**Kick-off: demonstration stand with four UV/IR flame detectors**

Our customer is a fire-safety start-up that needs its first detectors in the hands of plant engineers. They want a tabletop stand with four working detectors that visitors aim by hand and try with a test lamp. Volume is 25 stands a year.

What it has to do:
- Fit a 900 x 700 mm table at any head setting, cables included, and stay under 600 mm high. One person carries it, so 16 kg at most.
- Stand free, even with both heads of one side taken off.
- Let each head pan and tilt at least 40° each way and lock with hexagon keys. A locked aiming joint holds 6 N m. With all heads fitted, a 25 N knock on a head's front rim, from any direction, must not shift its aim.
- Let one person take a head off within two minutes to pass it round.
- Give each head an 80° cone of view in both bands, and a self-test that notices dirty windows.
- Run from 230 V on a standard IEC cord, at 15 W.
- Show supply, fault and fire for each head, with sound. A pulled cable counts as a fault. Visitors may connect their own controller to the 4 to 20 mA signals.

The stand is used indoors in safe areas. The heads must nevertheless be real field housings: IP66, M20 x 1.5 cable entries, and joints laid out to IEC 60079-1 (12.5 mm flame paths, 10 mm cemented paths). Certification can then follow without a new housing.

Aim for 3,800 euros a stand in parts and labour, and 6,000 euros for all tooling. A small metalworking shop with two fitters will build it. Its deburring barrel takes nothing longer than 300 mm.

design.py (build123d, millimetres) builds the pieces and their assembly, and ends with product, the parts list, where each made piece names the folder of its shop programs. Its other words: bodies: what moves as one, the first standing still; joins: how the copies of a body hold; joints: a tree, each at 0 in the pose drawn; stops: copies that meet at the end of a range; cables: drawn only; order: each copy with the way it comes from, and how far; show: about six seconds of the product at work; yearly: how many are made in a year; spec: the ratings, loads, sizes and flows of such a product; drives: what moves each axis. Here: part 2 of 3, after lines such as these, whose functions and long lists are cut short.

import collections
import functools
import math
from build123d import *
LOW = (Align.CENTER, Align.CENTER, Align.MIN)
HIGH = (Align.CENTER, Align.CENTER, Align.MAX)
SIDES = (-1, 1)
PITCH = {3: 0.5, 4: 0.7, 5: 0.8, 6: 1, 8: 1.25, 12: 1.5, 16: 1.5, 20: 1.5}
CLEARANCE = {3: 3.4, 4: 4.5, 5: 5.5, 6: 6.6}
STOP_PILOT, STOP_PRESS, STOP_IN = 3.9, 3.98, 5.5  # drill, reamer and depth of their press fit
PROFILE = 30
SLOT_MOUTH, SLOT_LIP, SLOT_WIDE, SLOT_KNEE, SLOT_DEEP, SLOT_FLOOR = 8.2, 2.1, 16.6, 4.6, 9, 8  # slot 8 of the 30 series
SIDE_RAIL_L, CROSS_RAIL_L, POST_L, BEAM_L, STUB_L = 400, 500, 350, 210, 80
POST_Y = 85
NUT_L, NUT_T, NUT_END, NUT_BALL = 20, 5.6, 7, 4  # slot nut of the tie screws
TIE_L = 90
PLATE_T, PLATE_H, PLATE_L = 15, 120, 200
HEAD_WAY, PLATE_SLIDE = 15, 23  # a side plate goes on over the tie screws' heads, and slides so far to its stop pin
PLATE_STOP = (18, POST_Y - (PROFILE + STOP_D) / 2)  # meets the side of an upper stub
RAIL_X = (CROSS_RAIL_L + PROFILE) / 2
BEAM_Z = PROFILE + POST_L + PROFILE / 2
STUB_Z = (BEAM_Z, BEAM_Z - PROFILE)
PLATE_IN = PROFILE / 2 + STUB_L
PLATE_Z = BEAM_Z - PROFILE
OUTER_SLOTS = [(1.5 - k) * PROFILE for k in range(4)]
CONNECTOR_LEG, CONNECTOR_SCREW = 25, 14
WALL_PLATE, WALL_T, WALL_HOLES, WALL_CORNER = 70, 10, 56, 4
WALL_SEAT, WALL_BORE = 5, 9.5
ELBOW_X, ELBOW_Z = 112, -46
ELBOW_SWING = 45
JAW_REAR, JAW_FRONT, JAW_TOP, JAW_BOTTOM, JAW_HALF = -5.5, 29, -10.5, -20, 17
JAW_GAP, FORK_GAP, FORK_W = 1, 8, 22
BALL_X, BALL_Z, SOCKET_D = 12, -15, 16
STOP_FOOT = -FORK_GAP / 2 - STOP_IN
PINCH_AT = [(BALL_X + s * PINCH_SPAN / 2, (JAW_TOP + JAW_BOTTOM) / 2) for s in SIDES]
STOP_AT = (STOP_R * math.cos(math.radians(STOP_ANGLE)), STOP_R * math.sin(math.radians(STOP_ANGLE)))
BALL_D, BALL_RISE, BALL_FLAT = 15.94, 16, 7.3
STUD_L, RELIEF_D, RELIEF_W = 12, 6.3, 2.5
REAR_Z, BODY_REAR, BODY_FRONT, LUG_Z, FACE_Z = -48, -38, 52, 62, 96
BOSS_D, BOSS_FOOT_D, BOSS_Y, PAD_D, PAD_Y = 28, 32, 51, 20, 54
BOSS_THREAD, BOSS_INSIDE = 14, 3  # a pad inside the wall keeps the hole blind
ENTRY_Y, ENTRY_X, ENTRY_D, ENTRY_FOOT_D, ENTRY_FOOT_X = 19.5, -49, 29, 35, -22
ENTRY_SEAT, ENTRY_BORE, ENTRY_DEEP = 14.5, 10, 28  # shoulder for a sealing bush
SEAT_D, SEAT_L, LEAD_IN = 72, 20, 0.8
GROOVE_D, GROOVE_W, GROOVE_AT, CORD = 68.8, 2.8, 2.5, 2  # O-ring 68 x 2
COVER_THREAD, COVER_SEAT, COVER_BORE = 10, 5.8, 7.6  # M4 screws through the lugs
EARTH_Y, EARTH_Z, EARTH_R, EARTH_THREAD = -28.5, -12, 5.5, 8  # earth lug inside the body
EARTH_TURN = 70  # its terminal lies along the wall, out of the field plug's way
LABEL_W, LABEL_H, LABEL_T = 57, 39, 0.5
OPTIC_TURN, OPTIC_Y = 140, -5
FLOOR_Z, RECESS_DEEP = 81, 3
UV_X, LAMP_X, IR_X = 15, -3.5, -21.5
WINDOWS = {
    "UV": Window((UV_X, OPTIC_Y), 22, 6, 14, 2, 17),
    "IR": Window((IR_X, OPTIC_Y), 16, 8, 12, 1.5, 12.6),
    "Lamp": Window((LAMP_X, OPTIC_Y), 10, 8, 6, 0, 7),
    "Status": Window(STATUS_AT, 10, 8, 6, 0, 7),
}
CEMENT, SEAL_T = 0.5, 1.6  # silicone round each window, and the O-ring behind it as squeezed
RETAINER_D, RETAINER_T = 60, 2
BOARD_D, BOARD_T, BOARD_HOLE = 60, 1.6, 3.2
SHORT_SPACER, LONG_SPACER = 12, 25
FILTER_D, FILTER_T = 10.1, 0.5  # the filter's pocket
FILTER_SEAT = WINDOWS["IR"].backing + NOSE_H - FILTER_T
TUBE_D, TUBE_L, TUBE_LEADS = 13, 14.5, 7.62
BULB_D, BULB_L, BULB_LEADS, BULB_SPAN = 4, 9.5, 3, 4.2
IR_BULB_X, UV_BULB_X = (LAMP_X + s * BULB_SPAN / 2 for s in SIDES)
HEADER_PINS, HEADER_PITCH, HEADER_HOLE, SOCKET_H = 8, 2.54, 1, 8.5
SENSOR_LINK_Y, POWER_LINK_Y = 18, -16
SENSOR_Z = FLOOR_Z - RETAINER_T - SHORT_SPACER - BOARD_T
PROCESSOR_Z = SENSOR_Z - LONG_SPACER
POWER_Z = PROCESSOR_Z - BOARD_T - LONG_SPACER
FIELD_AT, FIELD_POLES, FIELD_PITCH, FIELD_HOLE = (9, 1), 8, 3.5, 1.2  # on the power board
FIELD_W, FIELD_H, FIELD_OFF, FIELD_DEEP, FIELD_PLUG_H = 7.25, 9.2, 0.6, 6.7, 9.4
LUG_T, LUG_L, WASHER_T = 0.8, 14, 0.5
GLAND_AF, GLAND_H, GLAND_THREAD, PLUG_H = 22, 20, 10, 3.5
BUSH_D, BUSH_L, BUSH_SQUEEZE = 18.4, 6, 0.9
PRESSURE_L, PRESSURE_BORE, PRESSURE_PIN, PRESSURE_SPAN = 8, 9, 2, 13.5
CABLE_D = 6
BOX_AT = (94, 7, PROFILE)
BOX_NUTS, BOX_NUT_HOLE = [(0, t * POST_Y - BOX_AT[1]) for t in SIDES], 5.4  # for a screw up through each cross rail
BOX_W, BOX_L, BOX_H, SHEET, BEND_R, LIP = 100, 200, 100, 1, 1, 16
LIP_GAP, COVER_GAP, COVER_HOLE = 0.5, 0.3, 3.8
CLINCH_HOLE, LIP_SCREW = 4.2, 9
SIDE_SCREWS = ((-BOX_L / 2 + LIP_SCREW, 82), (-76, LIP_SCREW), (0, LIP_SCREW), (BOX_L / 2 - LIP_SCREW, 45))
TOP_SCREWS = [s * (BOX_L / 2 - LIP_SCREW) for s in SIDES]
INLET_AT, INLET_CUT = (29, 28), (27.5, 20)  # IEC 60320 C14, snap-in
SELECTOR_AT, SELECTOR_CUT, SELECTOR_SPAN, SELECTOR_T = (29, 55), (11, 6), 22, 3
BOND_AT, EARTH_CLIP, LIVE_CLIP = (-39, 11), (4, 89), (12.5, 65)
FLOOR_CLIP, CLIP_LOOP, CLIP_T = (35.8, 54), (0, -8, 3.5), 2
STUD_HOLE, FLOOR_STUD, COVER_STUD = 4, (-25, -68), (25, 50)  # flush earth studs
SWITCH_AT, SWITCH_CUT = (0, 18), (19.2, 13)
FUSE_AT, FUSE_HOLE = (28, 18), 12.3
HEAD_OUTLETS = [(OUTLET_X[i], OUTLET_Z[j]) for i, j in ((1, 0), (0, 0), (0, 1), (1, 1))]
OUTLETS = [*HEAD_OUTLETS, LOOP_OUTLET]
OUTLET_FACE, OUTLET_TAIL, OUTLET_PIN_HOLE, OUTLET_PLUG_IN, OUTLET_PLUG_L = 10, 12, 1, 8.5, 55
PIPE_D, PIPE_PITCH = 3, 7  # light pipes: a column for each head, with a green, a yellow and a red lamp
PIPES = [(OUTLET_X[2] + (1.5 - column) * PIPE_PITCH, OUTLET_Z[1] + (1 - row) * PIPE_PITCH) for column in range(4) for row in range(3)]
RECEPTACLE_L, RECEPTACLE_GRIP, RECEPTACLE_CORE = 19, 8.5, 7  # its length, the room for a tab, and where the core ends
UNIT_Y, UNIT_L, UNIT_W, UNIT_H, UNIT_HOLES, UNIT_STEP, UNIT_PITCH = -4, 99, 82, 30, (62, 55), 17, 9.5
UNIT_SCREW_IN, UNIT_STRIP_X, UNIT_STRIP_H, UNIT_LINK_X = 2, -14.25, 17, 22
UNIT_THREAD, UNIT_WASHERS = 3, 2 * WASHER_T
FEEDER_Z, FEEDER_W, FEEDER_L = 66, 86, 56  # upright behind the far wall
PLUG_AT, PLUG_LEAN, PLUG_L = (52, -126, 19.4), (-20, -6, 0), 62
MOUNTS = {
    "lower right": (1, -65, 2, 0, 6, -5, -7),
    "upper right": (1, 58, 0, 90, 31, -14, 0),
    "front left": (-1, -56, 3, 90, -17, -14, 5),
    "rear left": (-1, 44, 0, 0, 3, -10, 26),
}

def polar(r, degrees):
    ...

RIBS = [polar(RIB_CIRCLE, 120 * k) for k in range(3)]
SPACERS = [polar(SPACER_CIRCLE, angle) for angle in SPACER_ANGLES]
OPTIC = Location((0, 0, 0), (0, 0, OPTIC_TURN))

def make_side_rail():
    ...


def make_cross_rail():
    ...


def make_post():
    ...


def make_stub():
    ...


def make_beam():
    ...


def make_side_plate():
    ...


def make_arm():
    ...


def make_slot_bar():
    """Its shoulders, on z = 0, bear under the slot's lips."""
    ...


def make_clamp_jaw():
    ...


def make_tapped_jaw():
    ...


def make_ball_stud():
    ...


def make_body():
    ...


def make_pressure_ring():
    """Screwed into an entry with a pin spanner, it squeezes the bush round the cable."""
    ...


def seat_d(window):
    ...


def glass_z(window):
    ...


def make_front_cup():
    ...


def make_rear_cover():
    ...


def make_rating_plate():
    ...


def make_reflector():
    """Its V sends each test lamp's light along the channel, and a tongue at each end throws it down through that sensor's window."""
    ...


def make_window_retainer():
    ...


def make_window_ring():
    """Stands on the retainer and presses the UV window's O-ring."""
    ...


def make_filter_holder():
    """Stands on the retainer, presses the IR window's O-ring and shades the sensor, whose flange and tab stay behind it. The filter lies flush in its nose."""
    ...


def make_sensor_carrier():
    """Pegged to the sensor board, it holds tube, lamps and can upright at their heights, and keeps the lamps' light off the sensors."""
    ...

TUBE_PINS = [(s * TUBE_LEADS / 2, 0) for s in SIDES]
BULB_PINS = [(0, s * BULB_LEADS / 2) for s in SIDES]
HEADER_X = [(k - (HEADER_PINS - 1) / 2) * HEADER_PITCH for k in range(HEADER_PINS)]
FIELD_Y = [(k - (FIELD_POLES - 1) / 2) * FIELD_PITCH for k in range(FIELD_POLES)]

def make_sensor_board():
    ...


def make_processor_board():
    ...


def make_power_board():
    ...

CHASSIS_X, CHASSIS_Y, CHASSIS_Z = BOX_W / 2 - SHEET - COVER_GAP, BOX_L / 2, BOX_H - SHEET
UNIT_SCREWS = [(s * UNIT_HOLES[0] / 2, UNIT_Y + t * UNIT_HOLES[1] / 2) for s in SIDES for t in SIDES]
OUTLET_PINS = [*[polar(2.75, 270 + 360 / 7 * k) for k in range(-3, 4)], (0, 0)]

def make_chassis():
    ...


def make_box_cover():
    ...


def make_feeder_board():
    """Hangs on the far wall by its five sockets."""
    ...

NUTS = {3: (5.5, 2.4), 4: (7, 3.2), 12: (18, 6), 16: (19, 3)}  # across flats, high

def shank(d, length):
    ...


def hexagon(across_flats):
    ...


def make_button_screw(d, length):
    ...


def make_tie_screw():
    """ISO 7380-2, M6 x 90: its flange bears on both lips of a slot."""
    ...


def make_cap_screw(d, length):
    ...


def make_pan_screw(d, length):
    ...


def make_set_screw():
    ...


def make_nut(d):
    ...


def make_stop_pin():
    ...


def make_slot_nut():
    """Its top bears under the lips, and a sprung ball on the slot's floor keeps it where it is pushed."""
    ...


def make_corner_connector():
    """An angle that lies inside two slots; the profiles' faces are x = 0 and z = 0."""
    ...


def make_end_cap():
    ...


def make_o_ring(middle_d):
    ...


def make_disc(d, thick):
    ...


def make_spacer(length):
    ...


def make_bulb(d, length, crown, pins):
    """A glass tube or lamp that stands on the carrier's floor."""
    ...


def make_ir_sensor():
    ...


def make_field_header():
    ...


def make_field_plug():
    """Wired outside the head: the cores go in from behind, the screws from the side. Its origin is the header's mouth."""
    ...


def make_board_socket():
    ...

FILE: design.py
def make_board_header():
    with BuildPart() as header:
        Box(HEADER_PINS * HEADER_PITCH, HEADER_PITCH, HEADER_PITCH, align=LOW)
        with Locations(*[(x, 0, -3) for x in HEADER_X]):
            Box(0.64, 0.64, 3 + LONG_SPACER - SOCKET_H + 6, align=LOW)
    return header.part


def make_ring_terminal():
    with BuildPart() as lug:
        with BuildSketch():
            Circle(4)
            Rectangle(4, 7, align=(Align.CENTER, Align.MIN))
            Circle(4.3 / 2, mode=Mode.SUBTRACT)
        extrude(amount=LUG_T)
        with Locations(Plane((0, LUG_L - 8, 2), z_dir=(0, 1, 0))):
            Cylinder(2, 8, align=LOW)
            Cylinder(1, 8, align=LOW, mode=Mode.SUBTRACT)
    return lug.part


def make_unit_screw():
    """With a captive spring washer and plain washer, whose underside is the origin."""
    with BuildPart() as screw:
        with Locations((0, 0, UNIT_WASHERS)):
            add(make_pan_screw(3, UNIT_WASHERS + SHEET + UNIT_SCREW_IN))
        Cylinder(7 / 2, WASHER_T, align=LOW)
        Cylinder(6 / 2, UNIT_WASHERS, align=LOW)
    return screw.part


def make_lock_washer():
    with BuildPart() as washer:
        Cylinder(4, WASHER_T, align=LOW)
        with PolarLocations(4, 11):
            Box(2, 0.4, 2 * WASHER_T, mode=Mode.SUBTRACT)
        Hole(4.3 / 2)
    return washer.part


def make_head_gland():
    with BuildPart() as gland:
        extrude(hexagon(GLAND_AF), amount=5)
        Cylinder(7.5, GLAND_H, align=LOW)
        fillet(gland.edges().sort_by(Axis.Z)[-1], 3.5)
        extrude(Pos(0, 0, 7.5) * hexagon(16), amount=7.5)
        add(shank(20, GLAND_THREAD))
        Hole(CABLE_D / 2)
    return gland.part


def make_entry_plug():
    with BuildPart() as plug:
        Cylinder(0.58 * GLAND_AF, PLUG_H, align=LOW)
        chamfer(plug.edges().sort_by(Axis.Z)[-1], 1.2)
        extrude(hexagon(GLAND_AF), amount=PLUG_H, mode=Mode.INTERSECT)
        add(shank(20, GLAND_THREAD))
        extrude(Pos(0, 0, PLUG_H) * hexagon(10), amount=-6, mode=Mode.SUBTRACT)
    return plug.part


def make_cable_seal():
    """A bush whose sleeve lines the pressure ring."""
    with BuildPart() as seal:
        Cylinder(BUSH_D / 2, BUSH_L, align=LOW)
        Cylinder(PRESSURE_BORE / 2 - 0.1, BUSH_L + PRESSURE_L, align=LOW)
        Hole(CABLE_D / 2)
    return seal.part


def make_outlet():
    """M12 socket for a board; its flange bears on the back of the wall, at z = 0."""
    with BuildPart() as socket:
        Cylinder(16 / 2, OUTLET_FACE, align=LOW)
        chamfer(socket.edges().sort_by(Axis.Z)[-1], 0.6)
        Cylinder(20 / 2, 3, align=HIGH)
        Cylinder(13 / 2, OUTLET_TAIL, align=HIGH)
        with Locations((0, 0, 1)):
            Cylinder(12 / 2, OUTLET_FACE, align=LOW, mode=Mode.SUBTRACT)
            Cylinder(8.4 / 2, OUTLET_PLUG_IN, align=LOW)
        with Locations(*[(x, y, -OUTLET_TAIL) for x, y in OUTLET_PINS]):
            Cylinder(0.8 / 2, 3, align=HIGH)
    return socket.part


def make_outlet_plug():
    """M12 cable plug; its ring bears on the socket's face, at z = 0."""
    length = OUTLET_PLUG_L - OUTLET_PLUG_IN
    with BuildPart() as plug:
        Cylinder(15 / 2, length, align=LOW)
        fillet(plug.edges().sort_by(Axis.Z)[-1], 2)
        Cylinder(19 / 2, length - 12, align=LOW)
        Cylinder(20 / 2, 14, align=LOW)
        add(shank(12, OUTLET_PLUG_IN))
        Cylinder(8.7 / 2, OUTLET_PLUG_IN, align=HIGH, mode=Mode.SUBTRACT)
        with Locations((0, 0, length)):
            Hole(CABLE_D / 2, 20)
    return plug.part


def make_light_pipe():
    with BuildPart() as pipe:
        Cylinder(4 / 2, 1, align=LOW)
        fillet(pipe.edges().sort_by(Axis.Z)[-1], 0.6)
        add(shank(PIPE_D - 0.2, OUTLET_TAIL - 0.6))
        Cylinder((PIPE_D + 0.08) / 2, 2 * SHEET, align=HIGH)  # its crush ribs
    return pipe.part


def make_receptacle(tab_w):
    """Fully insulated, and crimped on both the core and its insulation."""
    with BuildPart() as sleeve:
        Box(4.5, tab_w + 2.7, 12, align=LOW)
        Cylinder(4.2 / 2, RECEPTACLE_L, align=LOW)
        Box(0.74, tab_w, RECEPTACLE_GRIP, align=LOW, mode=Mode.SUBTRACT)  # grips a tab 0.8 thick
        with Locations((0, 0, RECEPTACLE_L)):
            Hole(2.6 / 2, RECEPTACLE_L - RECEPTACLE_GRIP)
    return sleeve.part


def make_clinch_nut(d, hole, across, high):
    with BuildPart() as nut:
        Cylinder(across / 2, high, align=LOW)
        Cylinder(hole / 2, 0.9, align=HIGH)
        Hole(d / 2)
    return nut.part


def make_earth_stud():
    with BuildPart() as stud:
        Cylinder(STUD_HOLE / 2, 10, align=LOW)
        chamfer(stud.edges().sort_by(Axis.Z)[-1], 0.45)
    return stud.part


UNIT_END = (UNIT_STEP - UNIT_L) / 2
UNIT_TERMINALS = [(UNIT_STRIP_X + (k - 2) * UNIT_PITCH, UNIT_END, UNIT_STRIP_H) for k in range(5)]  # live, neutral, earth, minus, plus
UNIT_LINK = [(UNIT_LINK_X + s * 4, UNIT_END, UNIT_STRIP_H) for s in SIDES]


def make_supply_unit():
    """The usual 50 W case, of a make that brings its 115 V link out to two tabs."""
    with BuildPart() as unit:
        Box(UNIT_W, UNIT_L, UNIT_H, align=LOW)
        with Locations((0, UNIT_END, 1.5)):
            Box(UNIT_W, UNIT_STEP, UNIT_H, align=LOW, mode=Mode.SUBTRACT)
        with Locations((UNIT_STRIP_X, UNIT_END + 1, 0)):
            Box(5 * UNIT_PITCH + 1.5, UNIT_STEP - 2, UNIT_H - 5, align=LOW)
        with Locations(*UNIT_TERMINALS):
            Box(UNIT_PITCH - 1.5, UNIT_STEP, UNIT_H, align=LOW, mode=Mode.SUBTRACT)
            Cylinder(0.35 * UNIT_PITCH, 2.5, align=LOW)
        with Locations(*UNIT_LINK):
            Box(4.8, 0.8, UNIT_STRIP_H, align=HIGH)
        with Locations((0, UNIT_STEP / 2, UNIT_H)):
            with GridLocations(8, 8, 8, 8):
                Hole(2.5, 1)
        with GridLocations(*UNIT_HOLES, 2, 2):
            Hole(3 / 2, UNIT_THREAD)
    return unit.part


def inlet_mouth():
    with BuildSketch() as mouth:
        Polygon((-12.3, -8.3), (12.3, -8.3), (12.3, 3.3), (7.3, 8.3), (-7.3, 8.3), (-12.3, 3.3), align=None)
    return mouth.sketch


INLET_PINS = ((-7, -2), (7, -2), (0, 2))  # live, neutral, earth
INLET_TABS = [(x, y, -16) for x, y in INLET_PINS]
SWITCH_TABS, FUSE_TABS = [(s * 3.5, 0, -11) for s in SIDES], [(s * 2.5, 0, -22) for s in SIDES]


def make_inlet():
    with BuildPart() as inlet:
        with BuildSketch():
            RectangleRounded(31, 24, 2)
        extrude(amount=3)
        with BuildSketch():
            RectangleRounded(INLET_CUT[0] - 0.4, INLET_CUT[1] - 0.4, 2.3)
        extrude(amount=-16)
        extrude(Pos(0, 0, 3) * inlet_mouth(), amount=-16.5, mode=Mode.SUBTRACT)
        with Locations(*[(x, y, -14) for x, y in INLET_PINS]):
            Box(2, 4, 15.5, align=LOW)
            Box(0.8, 6.3, 10, align=HIGH)
        with BuildSketch(Plane.XZ):
            Polygon((13.25, -SHEET - 0.1), (13.25, -8), (14.5, -SHEET - 0.1), align=None)
            mirror(about=Plane.YZ)
        extrude(amount=4, both=True)
    return inlet.part


def make_cord_connector():
    with BuildPart() as connector:
        with BuildSketch():
            RectangleRounded(28, 20, 3)
        with BuildSketch(Plane.XY.offset(12)):
            RectangleRounded(27, 19, 4)
        with BuildSketch(Plane.XY.offset(26)):
            RectangleRounded(14, 13, 5)
        loft(ruled=True)
        with Locations((0, 0, 26)):
            Cone(5.5, 4, 12, align=LOW)
        extrude(inlet_mouth(), amount=-16)
        with Locations(*[(x, y, -16) for x, y in INLET_PINS]):
            Box(1.94, 4, 15, align=LOW, mode=Mode.SUBTRACT)  # its contacts grip the pins
    return connector.part


def make_mains_plug():
    """CEE 7/7: a nose of 36.8 x 17.5 with two earth strips, and pins of 4.8 at 19."""
    with BuildPart() as plug:
        with BuildSketch():
            Circle(36.8 / 2)
            with GridLocations(36.8, 0, 2, 1):
                Rectangle(5, 5.4, mode=Mode.SUBTRACT)
            with GridLocations(0, 36.8, 1, 2):
                Rectangle(9, 4.8, mode=Mode.SUBTRACT)
        extrude(amount=17.5)
        with Locations((0, 10)):
            Hole(2.6, 16)
        with BuildSketch(Plane.XY.offset(17.5), Plane.XY.offset(21.5)):
            Circle(39.5 / 2)
        with BuildSketch(Plane.XY.offset(38)):
            RectangleRounded(22, 15, 6)
        loft(ruled=True)
        with Locations((0, 0, 38)):
            Cone(6.4, 4.4, PLUG_L - 38, align=LOW)
        with GridLocations(19, 0, 2, 1):
            add(shank(4.8, 19))
    return plug.part


def make_selector():
    with BuildPart() as switch:
        Box(SELECTOR_SPAN + 7, 11, SELECTOR_T, align=HIGH)
        Box(15, 11, 10, align=HIGH)
        with Locations((2.5, 0, 0)):
            Box(5, 5, SHEET + 0.5, align=LOW)
        with GridLocations(SELECTOR_SPAN, 0, 2, 1):
            Hole(3 / 2)
        with Locations((-4, 0, -10), (4, 0, -10)):
            Box(0.5, 2.5, 4, align=HIGH)
    return switch.part


def make_mains_switch():
    with BuildPart() as switch:
        Box(21, 15, 2, align=LOW)
        Box(19, 12.7, 11, align=HIGH)
        with BuildSketch(Plane.XZ):
            Polygon((-8.3, 2), (8.3, 2), (8.3, 5.1), (0, 3.1), (-8.3, 2.2), align=None)
        extrude(amount=5, both=True)
        with BuildSketch(Plane.XZ):
            Polygon((9.4, -SHEET - 0.1), (9.4, -7), (10.2, -SHEET - 0.1), align=None)
            mirror(about=Plane.YZ)
        extrude(amount=2.5, both=True)
        with Locations(*SWITCH_TABS):
            Box(0.8, 4.8, 6.1, align=HIGH)
    return switch.part


def make_fuse_holder():
    with BuildPart() as holder:
        Cylinder(7.5, 3, align=LOW)
        Cylinder(5.5, 8, align=LOW)
        add(shank(12, 9))
        Cylinder(4.5, 22, align=HIGH)
        with Locations(*FUSE_TABS):
            Box(0.8, 4.8, 6.1, align=HIGH)
    return holder.part


def make_wire_clip():
    with BuildPart() as clip:
        Box(8, 8, CLIP_T, align=LOW)
        with Locations((0, CLIP_LOOP[1] / 2, 0)):
            Box(8, -CLIP_LOOP[1], CLIP_T / 2, align=LOW)
        with Locations(Plane(CLIP_LOOP, z_dir=(1, 0, 0))):
            Cylinder(CLIP_LOOP[2], 8)
            Cylinder(CLIP_LOOP[2] - CLIP_T / 2, 8, mode=Mode.SUBTRACT)
        Hole(CLEARANCE[3] / 2)
    return clip.part


# ---------------------------------------------------------------- places


def facing(point, way, x_dir=None):
    return Plane(point, x_dir=x_dir, z_dir=way).location


X, Y, Z = Vector(1, 0, 0), Vector(0, 1, 0), Vector(0, 0, 1)
CORNERS = [(s, t) for t in SIDES for s in SIDES]
walls, arms, swivels, balls, heads = [], [], [], [], []
for side, along, slot, quarter, elbow, roll, turn in MOUNTS.values():
    walls.append(Location((side * (PLATE_IN + PLATE_T), along, PLATE_Z + OUTER_SLOTS[slot] - WALL_HOLES / 2), (0, 0, 90 - 90 * side)))
    arms.append(walls[-1] * Rot(quarter, 0, 0))
    swivels.append(arms[-1] * Pos(ELBOW_X, 0, ELBOW_Z) * Rot(0, -elbow, 0) * Rot(90, 0, 0))
    balls.append(swivels[-1] * Pos(BALL_X, BALL_Z) * Rot(-90, 0, 0) * Rot(roll, 0, 0) * Rot(0, 0, turn))
    heads.append(balls[-1] * facing((0, 0, -BALL_RISE - PAD_Y), X, Y))
optics = [head * OPTIC for head in heads]
entries = [[head * facing((ENTRY_X, s * ENTRY_Y, 0), -X, Y) for s in (1, -1)] for head in heads]
supply = Location(BOX_AT)
near_wall = supply * facing((0, -CHASSIS_Y, 0), -Y, X)
far_wall = supply * facing((0, CHASSIS_Y, 0), Y, X) * Rot(0, 0, 180)
side_screws = [supply * facing((s * BOX_W / 2, y, z), s * X) for s in SIDES for y, z in SIDE_SCREWS]
top_screws = [supply * Pos(0, y, BOX_H) for y in TOP_SCREWS]
FLIP = Rot(0, 180, 0)
fields = [optic * Pos(0, 0, POWER_Z) * FLIP * Pos(*FIELD_AT, BOARD_T) for optic in optics]
head_lugs = [head * Pos(0, EARTH_Y, EARTH_Z) * FLIP * Rot(0, 0, EARTH_TURN) for head in heads]
plates = [facing((s * (PLATE_IN + PLATE_T / 2), 0, PLATE_Z), s * Y, Z) for s in SIDES]
connectors = [Location((s * PROFILE / 2, t * POST_Y, STUB_Z[1] - PROFILE / 2), (0, 0, 90 - 90 * s)) for s, t in CORNERS]
# Earth points, each with the turns of its lugs: on the bare steel lies a serrated washer, then the lugs, a second washer and the nut
bond = near_wall * Pos(BOND_AT) * FLIP
floor_stud, cover_stud = supply * facing((*FLOOR_STUD, 0), Z, -Y), supply * facing((*COVER_STUD, BOX_H), -Z, X)
earth_points = [(bond, (90,)), (floor_stud, (0, 180, 270)), (cover_stud, (0,))]
lugs = [place * Location((0, 0, SHEET + WASHER_T + k * LUG_T), (0, 0, turn)) for place, turns in earth_points for k, turn in enumerate(turns)]
lug_tops = [place * Pos(0, 0, SHEET + WASHER_T + len(turns) * LUG_T) for place, turns in earth_points]
clips = [near_wall * Pos(EARTH_CLIP) * FLIP, near_wall * Pos(LIVE_CLIP) * FLIP * Rot(0, 0, 180), supply * Location(FLOOR_CLIP, (0, 0, 90))]


def on_far_wall(x, z):
    return far_wall * Pos(-x, z)


feeder = on_far_wall(0, FEEDER_Z) * Pos(0, 0, -SHEET - OUTLET_TAIL - BOARD_T)
tabs = [unit * Pos(tab) * FLIP for unit, unit_tabs in ((near_wall * Pos(INLET_AT), INLET_TABS), (on_far_wall(*FUSE_AT), FUSE_TABS), (on_far_wall(*SWITCH_AT), SWITCH_TABS))
        for tab in unit_tabs]

if __name__ == "__main__":
    side_rail, cross_rail, post, stub, side_plate = make_side_rail(), make_cross_rail(), make_post(), make_stub(), make_side_plate()
    frame_screw, tie_screw, slot_nut = make_button_screw(8, 20), make_tie_screw(), make_slot_nut()
    connector, set_screw, end_cap = make_corner_connector(), make_set_screw(), make_end_cap()
    arm, arm_screw, slot_bar = make_arm(), make_cap_screw(5, 12), make_slot_bar()
    clamp_jaw, tapped_jaw, stop_pin, ball_stud = make_clamp_jaw(), make_tapped_jaw(), make_stop_pin(), make_ball_stud()
    elbow_screw, pinch_screw = make_button_screw(6, 22), make_button_screw(5, 30)
    body, cup, rear_cover, housing_screw, o_ring = make_body(), make_front_cup(), make_rear_cover(), make_cap_screw(4, 14), make_o_ring((GROOVE_D + SEAT_D) / 2)
    glass = {name: Pos(*window.at, glass_z(window)) * make_disc(window.d, window.thick) for name, window in WINDOWS.items()}
    seal = {name: Pos(*window.at, glass_z(window) - SEAL_T / 2) * make_o_ring(seat_d(window) - CORD) for name, window in WINDOWS.items()}
    retainer, window_ring, holder, ir_filter = make_window_retainer(), make_window_ring(), make_filter_holder(), make_disc(FILTER_D - 0.1, FILTER_T)
    reflector, carrier, rating_plate = make_reflector(), make_sensor_carrier(), make_rating_plate()
    sensor_board, processor_board, power_board = make_sensor_board(), make_processor_board(), make_power_board()
    uv_tube, bulb, ir_sensor = make_bulb(TUBE_D, TUBE_L, 3, TUBE_PINS), make_bulb(BULB_D, BULB_L, 1.8, BULB_PINS), make_ir_sensor()
    board_socket, board_header, field_header, field_plug = make_board_socket(), make_board_header(), make_field_header(), make_field_plug()
    short_spacer, long_spacer, small_screw, short_screw = make_spacer(SHORT_SPACER), make_spacer(LONG_SPACER), make_pan_screw(3, 6), make_pan_screw(3, 4)
    unit_screw, earth_stud, earth_nut, lock_washer = make_unit_screw(), make_earth_stud(), make_nut(4), make_lock_washer()
    head_gland, entry_plug, ring_terminal, earth_screw = make_head_gland(), make_entry_plug(), make_ring_terminal(), make_pan_screw(4, 8)
    clinch_nut, box_nut, box_screw = make_clinch_nut(3, CLINCH_HOLE, 6.3, 1.5), make_clinch_nut(4, BOX_NUT_HOLE, 7.9, 2), make_cap_screw(4, 25)
    outlet, outlet_nut, outlet_plug, light_pipe = make_outlet(), make_nut(16), make_outlet_plug(), make_light_pipe()
    wire_clip, clip_nut, wide_receptacle, receptacle = make_wire_clip(), make_nut(3), make_receptacle(6.3), make_receptacle(4.8)

    assembly = Compound(children=[
        *[facing((s * RAIL_X, 0, PROFILE / 2), Y, Z) * side_rail for s in SIDES],  # Side rail
        *[facing((0, t * POST_Y, PROFILE / 2), X, Y) * cross_rail for t in SIDES],  # Cross rail
        *[Location((0, t * POST_Y, PROFILE + POST_L / 2), (0, 0, 90)) * post for t in SIDES],  # Post
        facing((0, 0, BEAM_Z), Y, X) * make_beam(),  # Beam-1
        *[facing((s * (PROFILE + STUB_L) / 2, t * POST_Y, z), X, Y) * stub for z in STUB_Z for s, t in CORNERS],  # Stub
        *[place * side_plate for place in plates],  # Side plate
        *[facing((s * (CROSS_RAIL_L / 2 + SLOT_LIP), t * POST_Y, PROFILE / 2), s * X) * frame_screw for s, t in CORNERS],  # Frame screw
        *[facing((0, t * POST_Y, PROFILE + POST_L / 2 + s * (POST_L / 2 + SLOT_LIP)), s * Z) * frame_screw for s, t in CORNERS],  # Frame screw
        *[facing((s * (PLATE_IN + SLOT_LIP), t * POST_Y, z), s * X) * tie_screw for z in STUB_Z for s, t in CORNERS],  # Tie screw
        *[facing((s * (PROFILE / 2 - SLOT_LIP), t * POST_Y, STUB_Z[0]), s * X, t * Y) * slot_nut for s, t in CORNERS],  # Slot nut
        *[facing((s * (PROFILE / 2 - SLOT_LIP), t * POST_Y, STUB_Z[1]), s * X, Z) * slot_nut for s, t in CORNERS],  # Slot nut
        *[place * connector for place in connectors],  # Corner connector
        *[place * facing(at, way) * set_screw for place in connectors for at, way in (((CONNECTOR_SCREW, 0, SLOT_DEEP - 8), -Z), ((8 - SLOT_DEEP, 0, -CONNECTOR_SCREW), X))],  # Set screw
        *[facing((s * RAIL_X, -SIDE_RAIL_L / 2, PROFILE / 2), -Y, X) * end_cap for s in SIDES],  # End cap
        *[place * arm for place in arms],  # Arm
        *[wall * facing((WALL_SEAT, s * WALL_HOLES / 2, WALL_HOLES / 2), X) * arm_screw for wall in walls for s in SIDES],  # Arm screw
        *[wall * facing((-SLOT_LIP, 0, WALL_HOLES / 2), X, Y) * slot_bar for wall in walls],  # Slot bar
        *[place * clamp_jaw for place in swivels],  # Clamp jaw
        *[place * tapped_jaw for place in swivels],  # Tapped jaw
        *[place * Pos(*STOP_AT, STOP_FOOT) * stop_pin for place in swivels],  # Stop pin
        *[place * facing((PLATE_STOP[0], STOP_IN - PLATE_T / 2, PLATE_STOP[1]), -Y) * stop_pin for place in plates],  # Stop pin
        *[place * Pos(0, 0, FORK_W / 2) * elbow_screw for place in swivels],  # Elbow screw
        *[place * Pos(x, y, JAW_HALF) * pinch_screw for place in swivels for x, y in PINCH_AT],  # Pinch screw
        *[place * Pos(0, 0, -BALL_RISE) * ball_stud for place in balls],  # Ball stud
        *[head * body for head in heads],  # Body
        *[head * cup for head in heads],  # Front cup
        *[head * rear_cover for head in heads],  # Rear cover
        *[head * facing((x, y, z), way) * housing_screw for head in heads for z, way in ((BODY_FRONT + COVER_SEAT, Z), (BODY_REAR - COVER_SEAT, -Z)) for x, y in RIBS],  # Housing screw
        *[head * Pos(0, 0, z) * o_ring for head in heads for z in (BODY_FRONT - GROOVE_AT - GROOVE_W / 2, BODY_REAR + GROOVE_AT + GROOVE_W / 2)],  # O-ring
        *[head * Pos(0, 0, REAR_Z - LABEL_T) * rating_plate for head in heads],  # Rating plate
        *[optic * glass["UV"] for optic in optics],  # UV window
        *[optic * glass["IR"] for optic in optics],  # IR window
        *[optic * glass[name] for optic in optics for name in ("Lamp", "Status")],  # Lamp window
        *[optic * seal["UV"] for optic in optics],  # UV seal
        *[optic * seal["IR"] for optic in optics],  # IR seal
        *[optic * seal[name] for optic in optics for name in ("Lamp", "Status")],  # Lamp seal
        *[optic * Pos(LAMP_X, OPTIC_Y, FACE_Z) * reflector for optic in optics],  # Reflector
        *[optic * Pos(UV_X, OPTIC_Y, FLOOR_Z) * window_ring for optic in optics],  # Window ring
        *[optic * Pos(0, 0, FLOOR_Z - RETAINER_T) * retainer for optic in optics],  # Window retainer
        *[optic * facing((x, y, FLOOR_Z - RETAINER_T), -Z) * short_spacer for optic in optics for x, y in SPACERS],  # Short spacer
        *[optic * facing((x, y, z), -Z) * long_spacer for optic in optics for z in (SENSOR_Z, PROCESSOR_Z - BOARD_T) for x, y in SPACERS],  # Long spacer
        *[optic * facing((x, y, POWER_Z - BOARD_T), -Z) * small_screw for optic in optics for x, y in SPACERS],  # Board screw
        *[optic * Pos(0, 0, SENSOR_Z) * sensor_board for optic in optics],  # Sensor board
        *[optic * Pos(0, 0, PROCESSOR_Z) * FLIP * processor_board for optic in optics],  # Processor board
        *[optic * Pos(0, 0, POWER_Z) * FLIP * power_board for optic in optics],  # Power board
        *[optic * Pos(0, OPTIC_Y, SENSOR_Z + BOARD_T) * carrier for optic in optics],  # Sensor carrier
        *[optic * Pos(UV_X, OPTIC_Y, SENSOR_Z + BOARD_T) * uv_tube for optic in optics],  # UV tube
        *[optic * Pos(IR_X, OPTIC_Y, SENSOR_Z + BOARD_T) * ir_sensor for optic in optics],  # IR sensor
        *[optic * Pos(IR_BULB_X, OPTIC_Y, SENSOR_Z + BOARD_T) * bulb for optic in optics],  # Test lamp
        *[optic * Pos(UV_BULB_X, OPTIC_Y, SENSOR_Z + BOARD_T) * bulb for optic in optics],  # UV lamp
        *[optic * Pos(IR_X, OPTIC_Y, FLOOR_Z) * holder for optic in optics],  # Filter holder
        *[optic * Pos(IR_X, OPTIC_Y, FLOOR_Z + FILTER_SEAT) * ir_filter for optic in optics],  # IR filter
        *[optic * Pos(0, y, z) * FLIP * board_socket for optic in optics for y, z in ((SENSOR_LINK_Y, SENSOR_Z), (POWER_LINK_Y, PROCESSOR_Z - BOARD_T))],  # Board socket
        *[optic * Pos(0, y, z) * board_header for optic in optics for y, z in ((SENSOR_LINK_Y, PROCESSOR_Z), (POWER_LINK_Y, POWER_Z))],  # Board header
        *[place * field_header for place in fields],  # Field header
        *[place * Pos(0, 0, FIELD_H) * field_plug for place in fields],  # Field plug
        *[place * ring_terminal for place in head_lugs],  # Ring terminal
        *[place * Pos(0, 0, LUG_T) * lock_washer for place in head_lugs],  # Lock washer
        *[place * Pos(0, 0, LUG_T + WASHER_T) * earth_screw for place in head_lugs],  # Earth screw
        entries[0][0] * Pos(0, 0, -ENTRY_SEAT) * make_cable_seal(),  # Cable seal-1
        entries[0][0] * Pos(0, 0, BUSH_L - BUSH_SQUEEZE - ENTRY_SEAT) * make_pressure_ring(),  # Pressure ring-1
        *[used * head_gland for used, _ in entries[1:]],  # Head gland
        *[spare * entry_plug for _, spare in entries],  # Entry plug
        supply * make_chassis(),  # Chassis-1
        supply * make_box_cover(),  # Box cover-1
        *[supply * Pos(x, y, SHEET) * box_nut for x, y in BOX_NUTS],  # Box nut
        *[supply * Pos(x, y, SLOT_DEEP - PROFILE) * FLIP * box_screw for x, y in BOX_NUTS],  # Box screw
        *[place * Pos(0, 0, -2 * SHEET - gap) * FLIP * clinch_nut for places, gap in ((side_screws, COVER_GAP), (top_screws, 0)) for place in places],  # Clinch nut
        *[place * small_screw for place in side_screws + top_screws],  # Cover screw
        supply * Pos(0, UNIT_Y, SHEET) * make_supply_unit(),  # Supply unit-1
        *[supply * Pos(x, y) * FLIP * unit_screw for x, y in UNIT_SCREWS],  # Unit screw
        feeder * make_feeder_board(),  # Feeder board-1
        *[on_far_wall(*at) * Pos(0, 0, -SHEET) * outlet for at in OUTLETS],  # Outlet
        *[on_far_wall(*at) * outlet_nut for at in OUTLETS],  # Outlet nut
        *[on_far_wall(*at) * Pos(0, 0, OUTLET_FACE - SHEET) * outlet_plug for at in HEAD_OUTLETS],  # Outlet plug
        *[on_far_wall(*at) * light_pipe for at in PIPES],  # Light pipe
        near_wall * Pos(INLET_AT) * make_inlet(),  # Inlet-1
        near_wall * Pos(*INLET_AT, 3) * make_cord_connector(),  # Cord connector-1
        near_wall * Pos(*SELECTOR_AT, -SHEET) * make_selector(),  # Voltage selector-1
        *[near_wall * Pos(SELECTOR_AT) * Pos(s * SELECTOR_SPAN / 2, 0) * short_screw for s in SIDES],  # Selector screw
        bond * Pos(0, 0, -WASHER_T) * FLIP * earth_screw,  # Earth screw-5
        bond * FLIP * lock_washer,  # Lock washer-5
        *[place * earth_stud for place in (floor_stud, cover_stud)],  # Earth stud
        *[place * Pos(0, 0, SHEET) * lock_washer for place, _ in earth_points],  # Lock washer
        *[place * ring_terminal for place in lugs],  # Ring terminal
        *[place * lock_washer for place in lug_tops],  # Lock washer
        *[place * Pos(0, 0, WASHER_T) * earth_nut for place in lug_tops],  # Earth nut
        *[place * FLIP * small_screw for place in clips],  # Cover screw
        *[place * Pos(0, 0, SHEET) * wire_clip for place in clips],  # Wire clip
        *[place * Pos(0, 0, SHEET + CLIP_T) * clip_nut for place in clips],  # Clip nut
        on_far_wall(*SWITCH_AT) * make_mains_switch(),  # Mains switch-1
        on_far_wall(*FUSE_AT) * make_fuse_holder(),  # Fuse holder-1
        on_far_wall(*FUSE_AT) * Pos(0, 0, -SHEET) * FLIP * make_nut(12),  # Panel nut-1
        *[place * wide_receptacle for place in tabs[:3]],  # Wide receptacle
        *[place * receptacle for place in tabs[3:]],  # Receptacle
        Location(PLUG_AT, PLUG_LEAN) * make_mains_plug(),  # Mains plug-1
    ])

RED, BLACK, ANODISED, BEIGE = "#c8161b paint", "#1b1b1d paint", "#26242d anodised aluminium", "#d8d5bd paint"
CAST, EXTRUDED = "aluminium A356", "aluminium 6063-T6"  # the castings come from the foundry heat treated to T6
TOUGH = "alloy steel 42CrMo4"  # quenched and tempered as sold
HEADS = range(1, len(MOUNTS) + 1)


def made(name, material, finish, **more):
    return {name: {"folder": name.lower().replace(" ", "_"), "material": material, "finish": finish, **more}}


def bought(name, sold_as, material, finish, grams, **more):
    return {name: {"bought": sold_as, "material": material, "finish": finish, "grams": grams, **more}}


def standard(name, sold_as, finish="stainless steel"):
    return {name: {"bought": sold_as, "finish": finish}}


def thread(male, d, start, end, pitch=None):
    return {"male": male, "d": d, "pitch": pitch or PITCH[d], "from": list(start), "to": list(end)}


def spacer_threads(length):
    return [thread(True, 3, (0, 0, 0), (0, 0, -6)), thread(False, 3, (0, 0, length), (0, 0, length - 7))]


pieces = {
    **made("Side rail", EXTRUDED, ANODISED),
    **made("Cross rail", EXTRUDED, ANODISED),
    **made("Post", EXTRUDED, ANODISED),
    **made("Beam", EXTRUDED, ANODISED),
    **made("Stub", EXTRUDED, ANODISED),
    **made("Side plate", EXTRUDED, ANODISED),
    **made("Arm", CAST, BLACK),
    **made("Slot bar", "free-cutting steel 11SMnPb30", "blackened steel"),
    **made("Clamp jaw", TOUGH, BLACK),

    **made("Tapped jaw", TOUGH, BLACK),
    **made("Ball stud", TOUGH, "nickel-plated", threads=[thread(True, 8, (0, 0, -RELIEF_W), (0, 0, -STUD_L))]),
    **made("Body", CAST, RED, threads=[thread(False, 8, (0, PAD_Y, 0), (0, PAD_Y - BOSS_THREAD, 0))]),
    **made("Front cup", CAST, RED),
    **made("Rear cover", CAST, RED),
    **made("Rating plate", "aluminium 5052-H32", "aluminium"),
    **made("Reflector", "stainless steel 304", "stainless steel"),
    **made("Window retainer", "steel DC01", "blackened steel"),
    **made("Window ring", "acetal (POM)", "black plastic"),
    **made("Filter holder", "aluminium 6061-T6", ANODISED),
    **made("Sensor carrier", "PA12", "black plastic"),
    **made("Pressure ring", "free-cutting steel 11SMnPb30", "blackened steel", threads=[thread(True, 20, (0, 0, 0), (0, 0, PRESSURE_L))]),
    **made("Sensor board", "FR4", "green plastic"),
    **made("Processor board", "FR4", "green plastic"),
    **made("Power board", "FR4", "green plastic"),
    **made("Feeder board", "FR4", "green plastic"),
    **made("Chassis", "steel DC01", BEIGE),
    **made("Box cover", "steel DC01", BEIGE),
    **standard("Frame screw", "ISO7380 M8x20", "zinc steel"),
    **standard("Set screw", "ISO4026 M6x8", "zinc steel"),
    **standard("Arm screw", "ISO4762 M5x12", "blackened steel"),
    **standard("Elbow screw", "ISO7380 M6x22", "blackened steel"),
    **standard("Pinch screw", "ISO7380 M5x30", "blackened steel"),
    **standard("Housing screw", "ISO4762 M4x14"),  # A4-80
    **standard("Board screw", "ISO7045 M3x6", "zinc steel"),
    **standard("Cover screw", "ISO7045 M3x6", "zinc steel"),
    **standard("Box screw", "ISO4762 M4x25", "zinc steel"),
    **standard("Selector screw", "ISO7045 M3x4", "zinc steel"),
    **standard("Earth stud", "STUD M4x10", "zinc steel"),
    **standard("Earth screw", "ISO7045 M4x8"),
    **standard("Earth nut", "ISO4032 M4"),
    **standard("Clip nut", "ISO4032 M3", "zinc steel"),
    **standard("Panel nut", "ISO4035 M12x1.5", "zinc steel"),
    **standard("Clinch nut", "CLINCH M3", "zinc steel"),
    **standard("Box nut", "CLINCH M4", "zinc steel"),
    **standard("O-ring", "ORING 68x2", "black rubber"),
    **standard("UV seal", "ORING 19x2", "black rubber"),  # the windows' O-rings are of soft silicone, 50 Shore
    **standard("IR seal", "ORING 13x2", "black rubber"),
    **standard("Lamp seal", "ORING 7x2", "black rubber"),
    **bought("Unit screw", "pan head screw M3 x 4 with captive spring washer and plain washer", "steel", "zinc steel", 0.7,  # it may enter the unit by 2 at most
             threads=[thread(True, 3, (0, 0, 0), (0, 0, -SHEET - UNIT_SCREW_IN))]),
    **bought("Tie screw", "flanged button head screw ISO 7380-2 M6 x 90, class 10.9", "steel", "zinc steel", 22, threads=[thread(True, 6, (0, 0, 0), (0, 0, -TIE_L))]),
    **bought("Stop pin", "hardened dowel pin 4 m6 x 16, steel, ISO 8734", "hardened steel, 60 HRC", "ground steel", 1.58),
    **bought("Slot nut", "slide-in slot nut with sprung ball for profile 30, slot 8, M6, steel", "mild steel", "zinc steel", 11, threads=[thread(False, 6, (0, 0, 0), (0, 0, -NUT_T))]),
    **bought("Corner connector", "inner corner connector for profile 30, slot 8, M6", "zinc", "zinc steel", 20,
             threads=[thread(False, 6, (CONNECTOR_SCREW, 0, 0.3), (CONNECTOR_SCREW, 0, 6.3)), thread(False, 6, (-0.3, 0, -CONNECTOR_SCREW), (-6.3, 0, -CONNECTOR_SCREW))]),
    **bought("End cap", "end cap for profile 30 x 30, with barbed pin", "PA6", "black plastic", 3),
    **bought("UV window", "fused silica window 22 x 6", "glass", "clear", 5),
    **bought("IR window", "sapphire window 16 x 8", "glass", "clear", 6.4),
    **bought("Lamp window", "sapphire window 10 x 8", "glass", "clear", 2.5),
    **bought("IR filter", "band-pass filter 4.4 um, 10 x 0.5", "glass", "dark grey", 0.1),
    **bought("UV tube", "UV flame sensor tube, head-on, 185 to 260 nm, 325 V", "glass", "light grey", 2),
    **bought("IR sensor", "pyroelectric infrared sensor TO-39, 5 V", "steel", "nickel-plated", 1),
    **bought("Test lamp", "subminiature filament lamp 4 x 9.5 with lens end, wire ends, 5 V 0.1 W", "glass", "clear", 0.2),  # lit for 2 s in each minute
    **bought("UV lamp", "glow discharge test lamp 4 x 9.5 in UV glass, 185 to 260 nm, wire ends, 150 V 0.03 W", "glass", "clear", 0.2),
    **bought("Field header", "upright board header for a terminal plug, 8 poles at 3.5, 8 A", "PA6", "green plastic", 2),
    **bought("Field plug", "keyed screw terminal plug, 8 poles at 3.5, 8 A", "PA6", "green plastic", 5.5),
    **bought("Board socket", "board-to-board socket strip, 8 poles at 2.54, 3 A", "PBT", "black plastic", 0.7),
    **bought("Board header", "stacking pin header 1x8, 2.54 mm pitch, 25.5 mm pins", "brass", "black plastic", 0.8),
    **bought("Short spacer", "brass board spacer M3, 12 long, stud and socket", "brass", "brass", 2.6, threads=spacer_threads(SHORT_SPACER)),
    **bought("Long spacer", "brass board spacer M3, 25 long, stud and socket", "brass", "brass", 5.4, threads=spacer_threads(LONG_SPACER)),
    **bought("Ring terminal", "crimp ring terminal M4, 0.5-1.5 mm2", "copper", "tin", 0.7),
    **bought("Lock washer", "serrated lock washer DIN 6798 A M4, 8 x 0.5", "stainless steel", "stainless steel", 0.14),
    **bought("Head gland", "brass cable gland M20 x 1.5, cable 4 to 8 mm, IP68", "brass", "nickel-plated", 40, threads=[thread(True, 20, (0, 0, 0), (0, 0, -GLAND_THREAD))]),
    **bought("Entry plug", "flameproof (Ex d) brass blanking plug M20 x 1.5 with seal, IP68", "brass", "nickel-plated", 33, threads=[thread(True, 20, (0, 0, 0), (0, 0, -GLAND_THREAD))]),
    **bought("Cable seal", "sealing grommet 18.4 x 6 with sleeve, for M20 entry, cable 6 mm", "rubber NBR", "black rubber", 1.8),
    **bought("Outlet", "circular connector M12 A, 8 pins, rear mount with board pins, 30 V, 2 A", "brass", "nickel-plated", 20,
             threads=[thread(True, 16, (0, 0, 0), (0, 0, OUTLET_FACE)), thread(False, 12, (0, 0, OUTLET_FACE), (0, 0, 1), pitch=1)]),
    **bought("Outlet nut", "flat lock nut M16 x 1.5, 19 across flats", "brass", "nickel-plated", 2.8, threads=[thread(False, 16, (0, 0, 0), (0, 0, NUTS[16][1]))]),
    **bought("Outlet plug", "circular cable plug M12 A, 8 pins, straight, with cable gland, 30 V, 2 A", "PA6", "black plastic", 23,
             threads=[thread(True, 12, (0, 0, 0), (0, 0, -OUTLET_PLUG_IN), pitch=1)]),
    **bought("Light pipe", "press-in panel light pipe 3 x 11.4, for a 1 mm panel", "PC", "clear", 0.1),
    **bought("Wide receptacle", "fully insulated flat receptacle 6.3 x 0.8, 0.5-1.5 mm2", "PA6", "red plastic", 1),
    **bought("Receptacle", "fully insulated flat receptacle 4.8 x 0.8, 0.5-1.5 mm2", "PA6", "red plastic", 0.8),
    **bought("Supply unit", "enclosed power supply 24 V 50 W, 2.2 A, 115/230 V AC by link, 99 x 82 x 30", "aluminium", "aluminium", 230,
             threads=[thread(False, 3, (x, y - UNIT_Y, 0), (x, y - UNIT_Y, UNIT_THREAD)) for x, y in UNIT_SCREWS]),
    **bought("Inlet", "IEC appliance inlet C14, 10 A, snap-in, 1 mm panel", "PA6", "black plastic", 11),
    **bought("Cord connector", "IEC cord connector C13, 10 A, moulded on a cord 3 x 0.75 mm2", "PVC", "black plastic", 25),
    **bought("Mains plug", "moulded earthed mains plug, 10 A 250 V, of the cord set", "PVC", "black plastic", 38),
    **bought("Voltage selector", "voltage selector slide switch 115/230 V, 6 A", "PA6", "black plastic", 5,
             threads=[thread(False, 3, (s * SELECTOR_SPAN / 2, 0, 0), (s * SELECTOR_SPAN / 2, 0, -SELECTOR_T)) for s in SIDES]),
    **bought("Mains switch", "rocker switch 21 x 15, cut-out 19.2 x 13, 6 A, 250 V", "PA6", "black plastic", 4),
    **bought("Fuse holder", "panel fuse holder 5 x 20 with fuse T2A 250 V", "PBT", "black plastic", 6, threads=[thread(True, 12, (0, 0, 0), (0, 0, -9))]),
    **bought("Wire clip", "nylon P-clip 5 mm, 8 wide, M3", "PA6", "white plastic", 0.5),
}


def copies(name, *numbers):
    return [f"{name}-{n}" for n in numbers]


def span(name, first, last):
    return copies(name, *range(first, last + 1))


def share(name, each, k):
    """The copies of a piece that belong to bracket k."""
    return span(name, each * (k - 1) + 1, each * k)


def spot(place, point=(0, 0, 0)):
    return [round(v, 3) for v in (place * Pos(point)).position]


def way(place, direction):
    return [round(v, 5) for v in (place * Pos(Vector(direction).normalized())).position - place.position]


def put(names, start=None, travel=None):
    return {"put": names, **({"from": list(start), "travel": travel} if start is not None else {})}


def lowered(names, *moves):
    """Comes down into the open chassis, and then goes sideways to its place."""
    return {"put": names, "path": [*map(list, moves), [0, 0, BOX_H]]}


def group(name, *steps):
    return {"group": name, "steps": list(steps)}


def names_in(steps):
    return [n for step in steps for n in (names_in(step["steps"]) if "group" in step else step["put"]) if not n.startswith("@")]


def head_steps(k):
    """Optics and boards are stacked in the cup; then body, fittings and rear cover close round them."""
    head = heads[k - 1]
    front, rear, entry = way(head, Z), way(head, -Z), way(head, -X)
    one = lambda *names: [f"{name}-{k}" for name in names]
    sockets, headers, spacers, rings, screws = share("Board socket", 2, k), share("Board header", 2, k), share("Long spacer", 6, k), share("O-ring", 2, k), share("Housing screw", 6, k)
    return [
        put(one("Front cup")),
        put([*one("UV window", "IR window"), *share("Lamp window", 2, k)], rear, 65),
        put(one("Reflector"), front, 10),
        put([*one("UV seal", "IR seal"), *share("Lamp seal", 2, k)], rear, 60),
        put(one("Window ring"), rear, 60),
        group(f"filter {k}", put(one("Filter holder")), put(one("IR filter"), front, 10)),
        put([f"@filter {k}"], rear, 60),
        put(one("Window retainer"), rear, 60),
        put(share("Short spacer", 3, k), rear, 60),
        group(f"sensors {k}", put(one("Sensor board")), put(one("Sensor carrier"), front, 10), put(one("UV tube", "IR sensor", "Test lamp"), front, 25),
              put(one("UV lamp"), front, 25), put(sockets[:1], rear, 15)),
        put([f"@sensors {k}"], rear, 60),
        put(spacers[:3], rear, 45),
        group(f"processor {k}", put(one("Processor board")), put(headers[:1], front, 15), put(sockets[1:], rear, 15)),
        put([f"@processor {k}"], rear, 40),
        put(spacers[3:], rear, 20),
        group(f"power {k}", put(one("Power board")), put(headers[1:], front, 15), put(one("Field header"), rear, 15)),
        put([f"@power {k}"], rear, 30),
        put(share("Board screw", 3, k), rear, 15),
        put(rings[:1], rear, 55),
        put(one("Body"), rear, 55),
        put(screws[:3], front, 60),
        put([f"Head gland-{k - 1}" if k > 1 else "Cable seal-1", *one("Entry plug")], entry, 20),
        *[put(one("Pressure ring"), entry, 20)] * (k == 1),
        put(one("Ring terminal"), rear, 35),
        put(one("Lock washer"), rear, 35),
        put(one("Earth screw"), rear, 40),
        put(one("Field plug"), rear, 55),
        group(f"cover {k}", put(one("Rear cover")), put(rings[1:], front, 25), put(one("Rating plate"), rear, 10)),
        put([f"@cover {k}"], rear, 30),
        put(screws[3:], rear, 25),
    ]


def bracket_steps(k):
    """The swivel is closed round its ball on the bench and screwed into the head; then its fork goes over the arm's tongue and takes one screw."""
    wall, swivel = walls[k - 1], swivels[k - 1]
    nearer_end, across = Y * math.copysign(1, wall.position.Y), way(swivel, Z)
    closing = [put([f"Tapped jaw-{k}"]), put([f"Stop pin-{k}", f"Ball stud-{k}"], across, 25), put([f"Clamp jaw-{k}"], across, 20), put(share("Pinch screw", 2, k), across, 35)]
    return [
        put([f"Slot bar-{k}"], nearer_end, 130),
        put([f"Arm-{k}"], way(wall, X), 20),
        put(share("Arm screw", 2, k), way(wall, X), 25),
        group(f"detector {k}", *head_steps(k), group(f"swivel {k}", *closing), put([f"@swivel {k}"], way(heads[k - 1], Y), 20)),
        put([f"@detector {k}"], way(swivel, STOP_AT), 25),
        put([f"Elbow screw-{k}"], across, 30),
    ]


def leg_steps(n):
    return group(f"leg {n}", put([f"Post-{n}"]), put([f"Frame screw-{3 + 2 * n}"], -Z, 25), put([f"Cross rail-{n}"], X, CROSS_RAIL_L / 2 + 20),
                 put([f"Frame screw-{2 * n - 1}"], -X, 25), put([f"Frame screw-{2 * n}"], X, 25))


def wing_steps(s, n):
    """Connectors and slot nuts are fast before the stubs come; the side plate goes over the screws' heads and slides to its stop."""
    return [
        put(copies("Stub", n + 4, n + 6), s * X, 30),
        put(copies("Tie screw", n + 4, n + 6), s * X, 95),
        put(copies("Stub", n, n + 2), s * X, 30),
        put(copies("Tie screw", n, n + 2), s * X, 95),
        group(f"plate {n}", put([f"Side plate-{n}"]), put([f"Stop pin-{n + 4}"], -s * X, 10)),
        {"put": [f"@plate {n}"], "path": [list(-s * PLATE_SLIDE * Y), list(s * 20 * X)]},
        put(copies("Set screw", 2 * n - 1, 2 * n + 3), -Z, 12),
    ]


top_steps = [
    *[step for n, (s, _) in enumerate(CORNERS, 1) for step in (put([f"Corner connector-{n}"], Z, 65), put([f"Set screw-{2 * n}"], s * X, 12))],
    put(span("Slot nut", 5, 8), Z, 30),
    put(copies("Frame screw", 6, 8), Z, 25),
    group("top beam", put(["Beam-1"]), put(copies("Slot nut", 1, 2), -Y, 35), put(copies("Slot nut", 3, 4), Y, 35)),
    put(["@top beam"], Y, 210),
    *wing_steps(-1, 1),
    *wing_steps(1, 2),
]

box_steps = [
    put(["Chassis-1"]),
    lowered(span("Clinch nut", 1, 1), (8, 0, 0), (0, 20, 0)),
    lowered(span("Clinch nut", 2, 3), (8, 0, 0)),
    lowered(span("Clinch nut", 4, 4), (8, 0, 0), (0, -20, 0)),
    lowered(span("Clinch nut", 5, 5), (-8, 0, 0), (0, 20, 0)),
    lowered(span("Clinch nut", 6, 7), (-8, 0, 0)),
    lowered(span("Clinch nut", 8, 8), (-8, 0, 0), (0, -20, 0)),
    lowered(["Clinch nut-9"], (0, 0, -8), (0, 20, 0)),
    lowered(["Clinch nut-10"], (0, 0, -8), (0, -20, 0)),
    lowered(["Box nut-1"], (0, 0, 8), (0, 20, 0)),
    put(["Box nut-2"], Z, 105),
    put(["Earth stud-1", "Cover screw-13"], -Z, 12),
    *[put([part], Z, 105) for part in ("Lock washer-7", *span("Ring terminal", 6, 8), "Lock washer-10", "Earth nut-2")],
    *[lowered([part], (0, 0, 8), (-8, 0, 0)) for part in ("Wire clip-3", "Clip nut-3")],
    put(["Lock washer-5"], -Y, 12),
    put(["Earth screw-5", *copies("Cover screw", 11, 12)], -Y, 12),
    *[lowered(parts, (0, 25, 0)) for parts in (["Lock washer-6"], ["Ring terminal-5"], ["Lock washer-9"], ["Earth nut-1"], copies("Wire clip", 1, 2), copies("Clip nut", 1, 2), ["Voltage selector-1"])],
    put(copies("Selector screw", 1, 2), -Y, 10),
    put(["Inlet-1"], -Y, 30),
    lowered(span("Wide receptacle", 1, 3), (0, 15, 0)),
    put(["Mains switch-1", "Fuse holder-1"], Y, 32),
    lowered(["Panel nut-1"], (0, -32, 0)),
    lowered(span("Receptacle", 1, 4), (0, -15, 0)),
    put(span("Light pipe", 1, len(PIPES)), Y, 15),
    group("feeder", put(["Feeder board-1"]), put(span("Outlet", 1, 5), Y, 10)),
    lowered(["@feeder"], (0, -30, 0)),
    put(span("Outlet nut", 1, 5), Y, 15),
    put(["Supply unit-1"], Z, 105),
    put(span("Unit screw", 1, 4), -Z, 10),
    group("lid", put(["Box cover-1"]), put(["Earth stud-2"], Z, 12), *[put([part], -Z, 105) for part in ("Lock washer-8", "Ring terminal-9", "Lock washer-11", "Earth nut-3")]),
    put(["@lid"], Z, 105),
    put(span("Cover screw", 1, 4), -X, 10), put(span("Cover screw", 5, 8), X, 10), put(span("Cover screw", 9, 10), Z, 10),
]

base_steps = [
    put(["Side rail-1"]),
    leg_steps(1), put(["@leg 1"], -Y, 135),
    leg_steps(2), put(["@leg 2"], Y, 135),
    put(["Side rail-2"], Y, 310),
    put(copies("End cap", 1, 2), -Y, 15),
    group("supply box", *box_steps), put(["@supply box"], Z, 20),
    put(copies("Box screw", 1, 2), -Z, 35),  # with the base laid on its side
]

order = [
    group("base", *base_steps), put(["@base"]),
    *top_steps,
    *[step for k in (4, 2, 3, 1) for step in bracket_steps(k)],  # heads are hung in opposite pairs
    put(span("Outlet plug", 1, 4), Y, 20),
    put(["Cord connector-1"], -Y, 25),
    put(["Mains plug-1"], -Y, 40),
]

SLIDE_RANGES = ((-72, 52.8), (-52.8, 80), (-120, 117.5), (-117.5, 120))  # from the neighbouring bracket to past the slot's open end, where the bracket is off
BALL_RANGES = (((-25, 15), (-19, 19)), ((-34, 6), (-14, 14)), ((-34, 6), (-14, 14)), ((-17, 17), (-10, 30)))  # tilt and lean as set: the neck meets the jaws on a cone of 20
BALL_TURN = 60  # the ball itself turns on; only the cable's slack ends the turn
bodies, joints, stops, joins = {"frame": ["Side rail-1"]}, [], [], []
for k, (name, (side, _, _, _, elbow, _, _)) in zip(HEADS, MOUNTS.items()):
    bodies[f"{name} arm"] = [f"Arm-{k}", *share("Arm screw", 2, k), f"Slot bar-{k}"]
    bodies[f"{name} swivel"] = [f"Clamp jaw-{k}", f"Tapped jaw-{k}", f"Stop pin-{k}", f"Elbow screw-{k}", *share("Pinch screw", 2, k)]
    bodies[f"{name} head"] = [*names_in(head_steps(k)), f"Ball stud-{k}"]
    tilt, lean = BALL_RANGES[k - 1]
    joints += [
        {"name": f"{name} slide", "type": "slide", "on": "frame", "moves": f"{name} arm", "at": spot(walls[k - 1], (0, 0, WALL_HOLES / 2)), "axis": list(Y),
         "range": list(SLIDE_RANGES[k - 1]), "comes_out": True, "holds_by": [f"Arm-{k}", f"Side plate-{1 + (side > 0)}"]},
        {"name": f"{name} elbow", "type": "hinge", "on": f"{name} arm", "moves": f"{name} swivel", "at": spot(swivels[k - 1]), "axis": way(swivels[k - 1], Z),
         "range": [-ELBOW_SWING - elbow, ELBOW_SWING - elbow], "holds_by": [f"Clamp jaw-{k}", f"Arm-{k}"]},
        {"name": f"{name} ball", "type": "ball", "on": f"{name} swivel", "moves": f"{name} head", "at": spot(balls[k - 1]), "axis": way(balls[k - 1], Z),
         "range": {"tilt": list(tilt), "lean": list(lean), "turn": [-BALL_TURN, BALL_TURN]}, "holds_by": [f"Clamp jaw-{k}", f"Ball stud-{k}"]},
    ]
    stops += [{"joint": f"{name} elbow", "at": s * ELBOW_SWING - elbow, "between": [f"Stop pin-{k}", f"Arm-{k}"]} for s in SIDES]
    sockets, headers = share("Board socket", 2, k), share("Board header", 2, k)
    joins += [
        [f"Ball stud-{k}", f"Body-{k}", "glue"],  # screwed in with thread locker, so that turning the head can't undo it
        [f"Stop pin-{k}", f"Tapped jaw-{k}", "press"],
        *[[window, f"Front cup-{k}", "glue"] for window in (f"UV window-{k}", f"IR window-{k}", *share("Lamp window", 2, k))],  # elastic silicone cement
        [f"IR filter-{k}", f"Filter holder-{k}", "glue"],
        [f"Reflector-{k}", f"Front cup-{k}", "glue"],
        [f"Rating plate-{k}", f"Rear cover-{k}", "glue"],
        *[[part, f"Sensor board-{k}", "solder"] for part in (f"UV tube-{k}", f"IR sensor-{k}", f"Test lamp-{k}", f"UV lamp-{k}", sockets[0])],
        *[[part, f"Processor board-{k}", "solder"] for part in (headers[0], sockets[1])],
        *[[part, f"Power board-{k}", "solder"] for part in (headers[1], f"Field header-{k}")],
        [f"Field plug-{k}", f"Field header-{k}", "press"],  # only plugged in
    ]
joins += [
    *[[f"End cap-{n}", f"Side rail-{n}", "press"] for n in (1, 2)],
    *[[f"Stop pin-{n + 4}", f"Side plate-{n}", "press"] for n in (1, 2)],
    *[[part, "Chassis-1", "press"] for part in (*span("Clinch nut", 1, 10), *span("Box nut", 1, 2), "Earth stud-1", *span("Light pipe", 1, len(PIPES)))],
    ["Earth stud-2", "Box cover-1", "press"],
    *[[part, "Feeder board-1", "solder"] for part in span("Outlet", 1, 5)],
    ["Inlet-1", "Chassis-1", "snap"],
    ["Mains switch-1", "Chassis-1", "snap"],
    *[[part, "Inlet-1", "press"] for part in span("Wide receptacle", 1, 3)],
    *[[f"Receptacle-{n}", unit, "press"] for n, unit in enumerate(["Fuse holder-1"] * 2 + ["Mains switch-1"] * 2, 1)],
    ["Cord connector-1", "Inlet-1", "press"],  # only plugged in: its contacts grip the pins
]


def via(point, direction, place=Location(), body="frame"):
    return [body, spot(place, point), way(place, direction)]


def run(points, before, after, place=Location()):
    """Points on the frame, each passed in the direction from its last neighbour to its next."""
    line = [Vector(p) for p in (before, *points, after)]
    return [via(b, (b - a).normalized() + (c - b).normalized(), place) for a, b, c in zip(line, line[1:], line[2:])]


def coil(radius, z, start, end, rise=0):
    """Spare cable that lies on the left half of the base."""
    steps = abs(end - start) // 45
    return [(COIL_X + x, y, z + rise * n / steps) for n in range(steps + 1) for x, y in [polar(radius, start + (end - start) * n / steps)]]


COIL_X = -128
HEAD_CABLE_WAYS = (
    [(228, -152, 190), (210, -146, 138), (193, -95, 108), (180, 5, 68), (206, 66, 39), (192, 102, 36), (156, 126, 26), (120, 142, 18), (84, 172, 10), (64, 204, 22), (70, 220, 56), (88, 204, 79)],
    [(240, 160, 250), (212, 166, 198), (130, 162, 142), (15, 140, 121), (-69, 130, 95), (-140, 104, 62), *coil(86, 46, 135, 720, -12), (-36, 70, 42), (-20, 135, 50), (8, 186, 62), (40, 206, 76), (62, 196, 82)],
    [(-187, -155, 168), (-163, -135, 128), (-136, -100, 102), (-120, -55, 91), (-112, -10, 88), (-95, 50, 88), (-76, 122, 74), (-58, 196, 56), (-32, 262, 54), (14, 290, 74), (54, 266, 100), (66, 216, 110)],
    [(-252, 122, 252), (-288, 108, 195), (-305, 88, 138), (-280, 75, 82), (-220, 70, 58), *coil(76, 54, 90, -540, -20), (-178, 56, 35), (-132, 98, 35), (-86, 140, 20), (-20, 190, 20), (28, 228, 48),
     (68, 226, 92), (90, 202, 108)],
)
CORD_D = 6
CORD_WAY = [(132, -152, 42), (152, -132, 24), (186, -118, 33), (270, -102, 35), (296, -68, 33), (313, 4, 27), (299, 74, 32), (263, 134, 37), (213, 134, 35), (155, 150, 14), (70, 142, 4),
            (34, 116, 26), (30, 85, 35), (30, 20, 36), (30, -28, 66), (32, -52, 108), (40, -84, 114)]
TIE_WAY = [(-146, -78, 29), (-144, -60, 38), (-144, -62, 58), (-146, -82, 60), (-146, -92, 44), (-128, -98, 36), (-112, -105, 24)]


def field_pole(k, pole, direction):
    return via((0, FIELD_Y[pole], FIELD_H + FIELD_PLUG_H - 2), direction, fields[k - 1], f"{list(MOUNTS)[k - 1]} head")
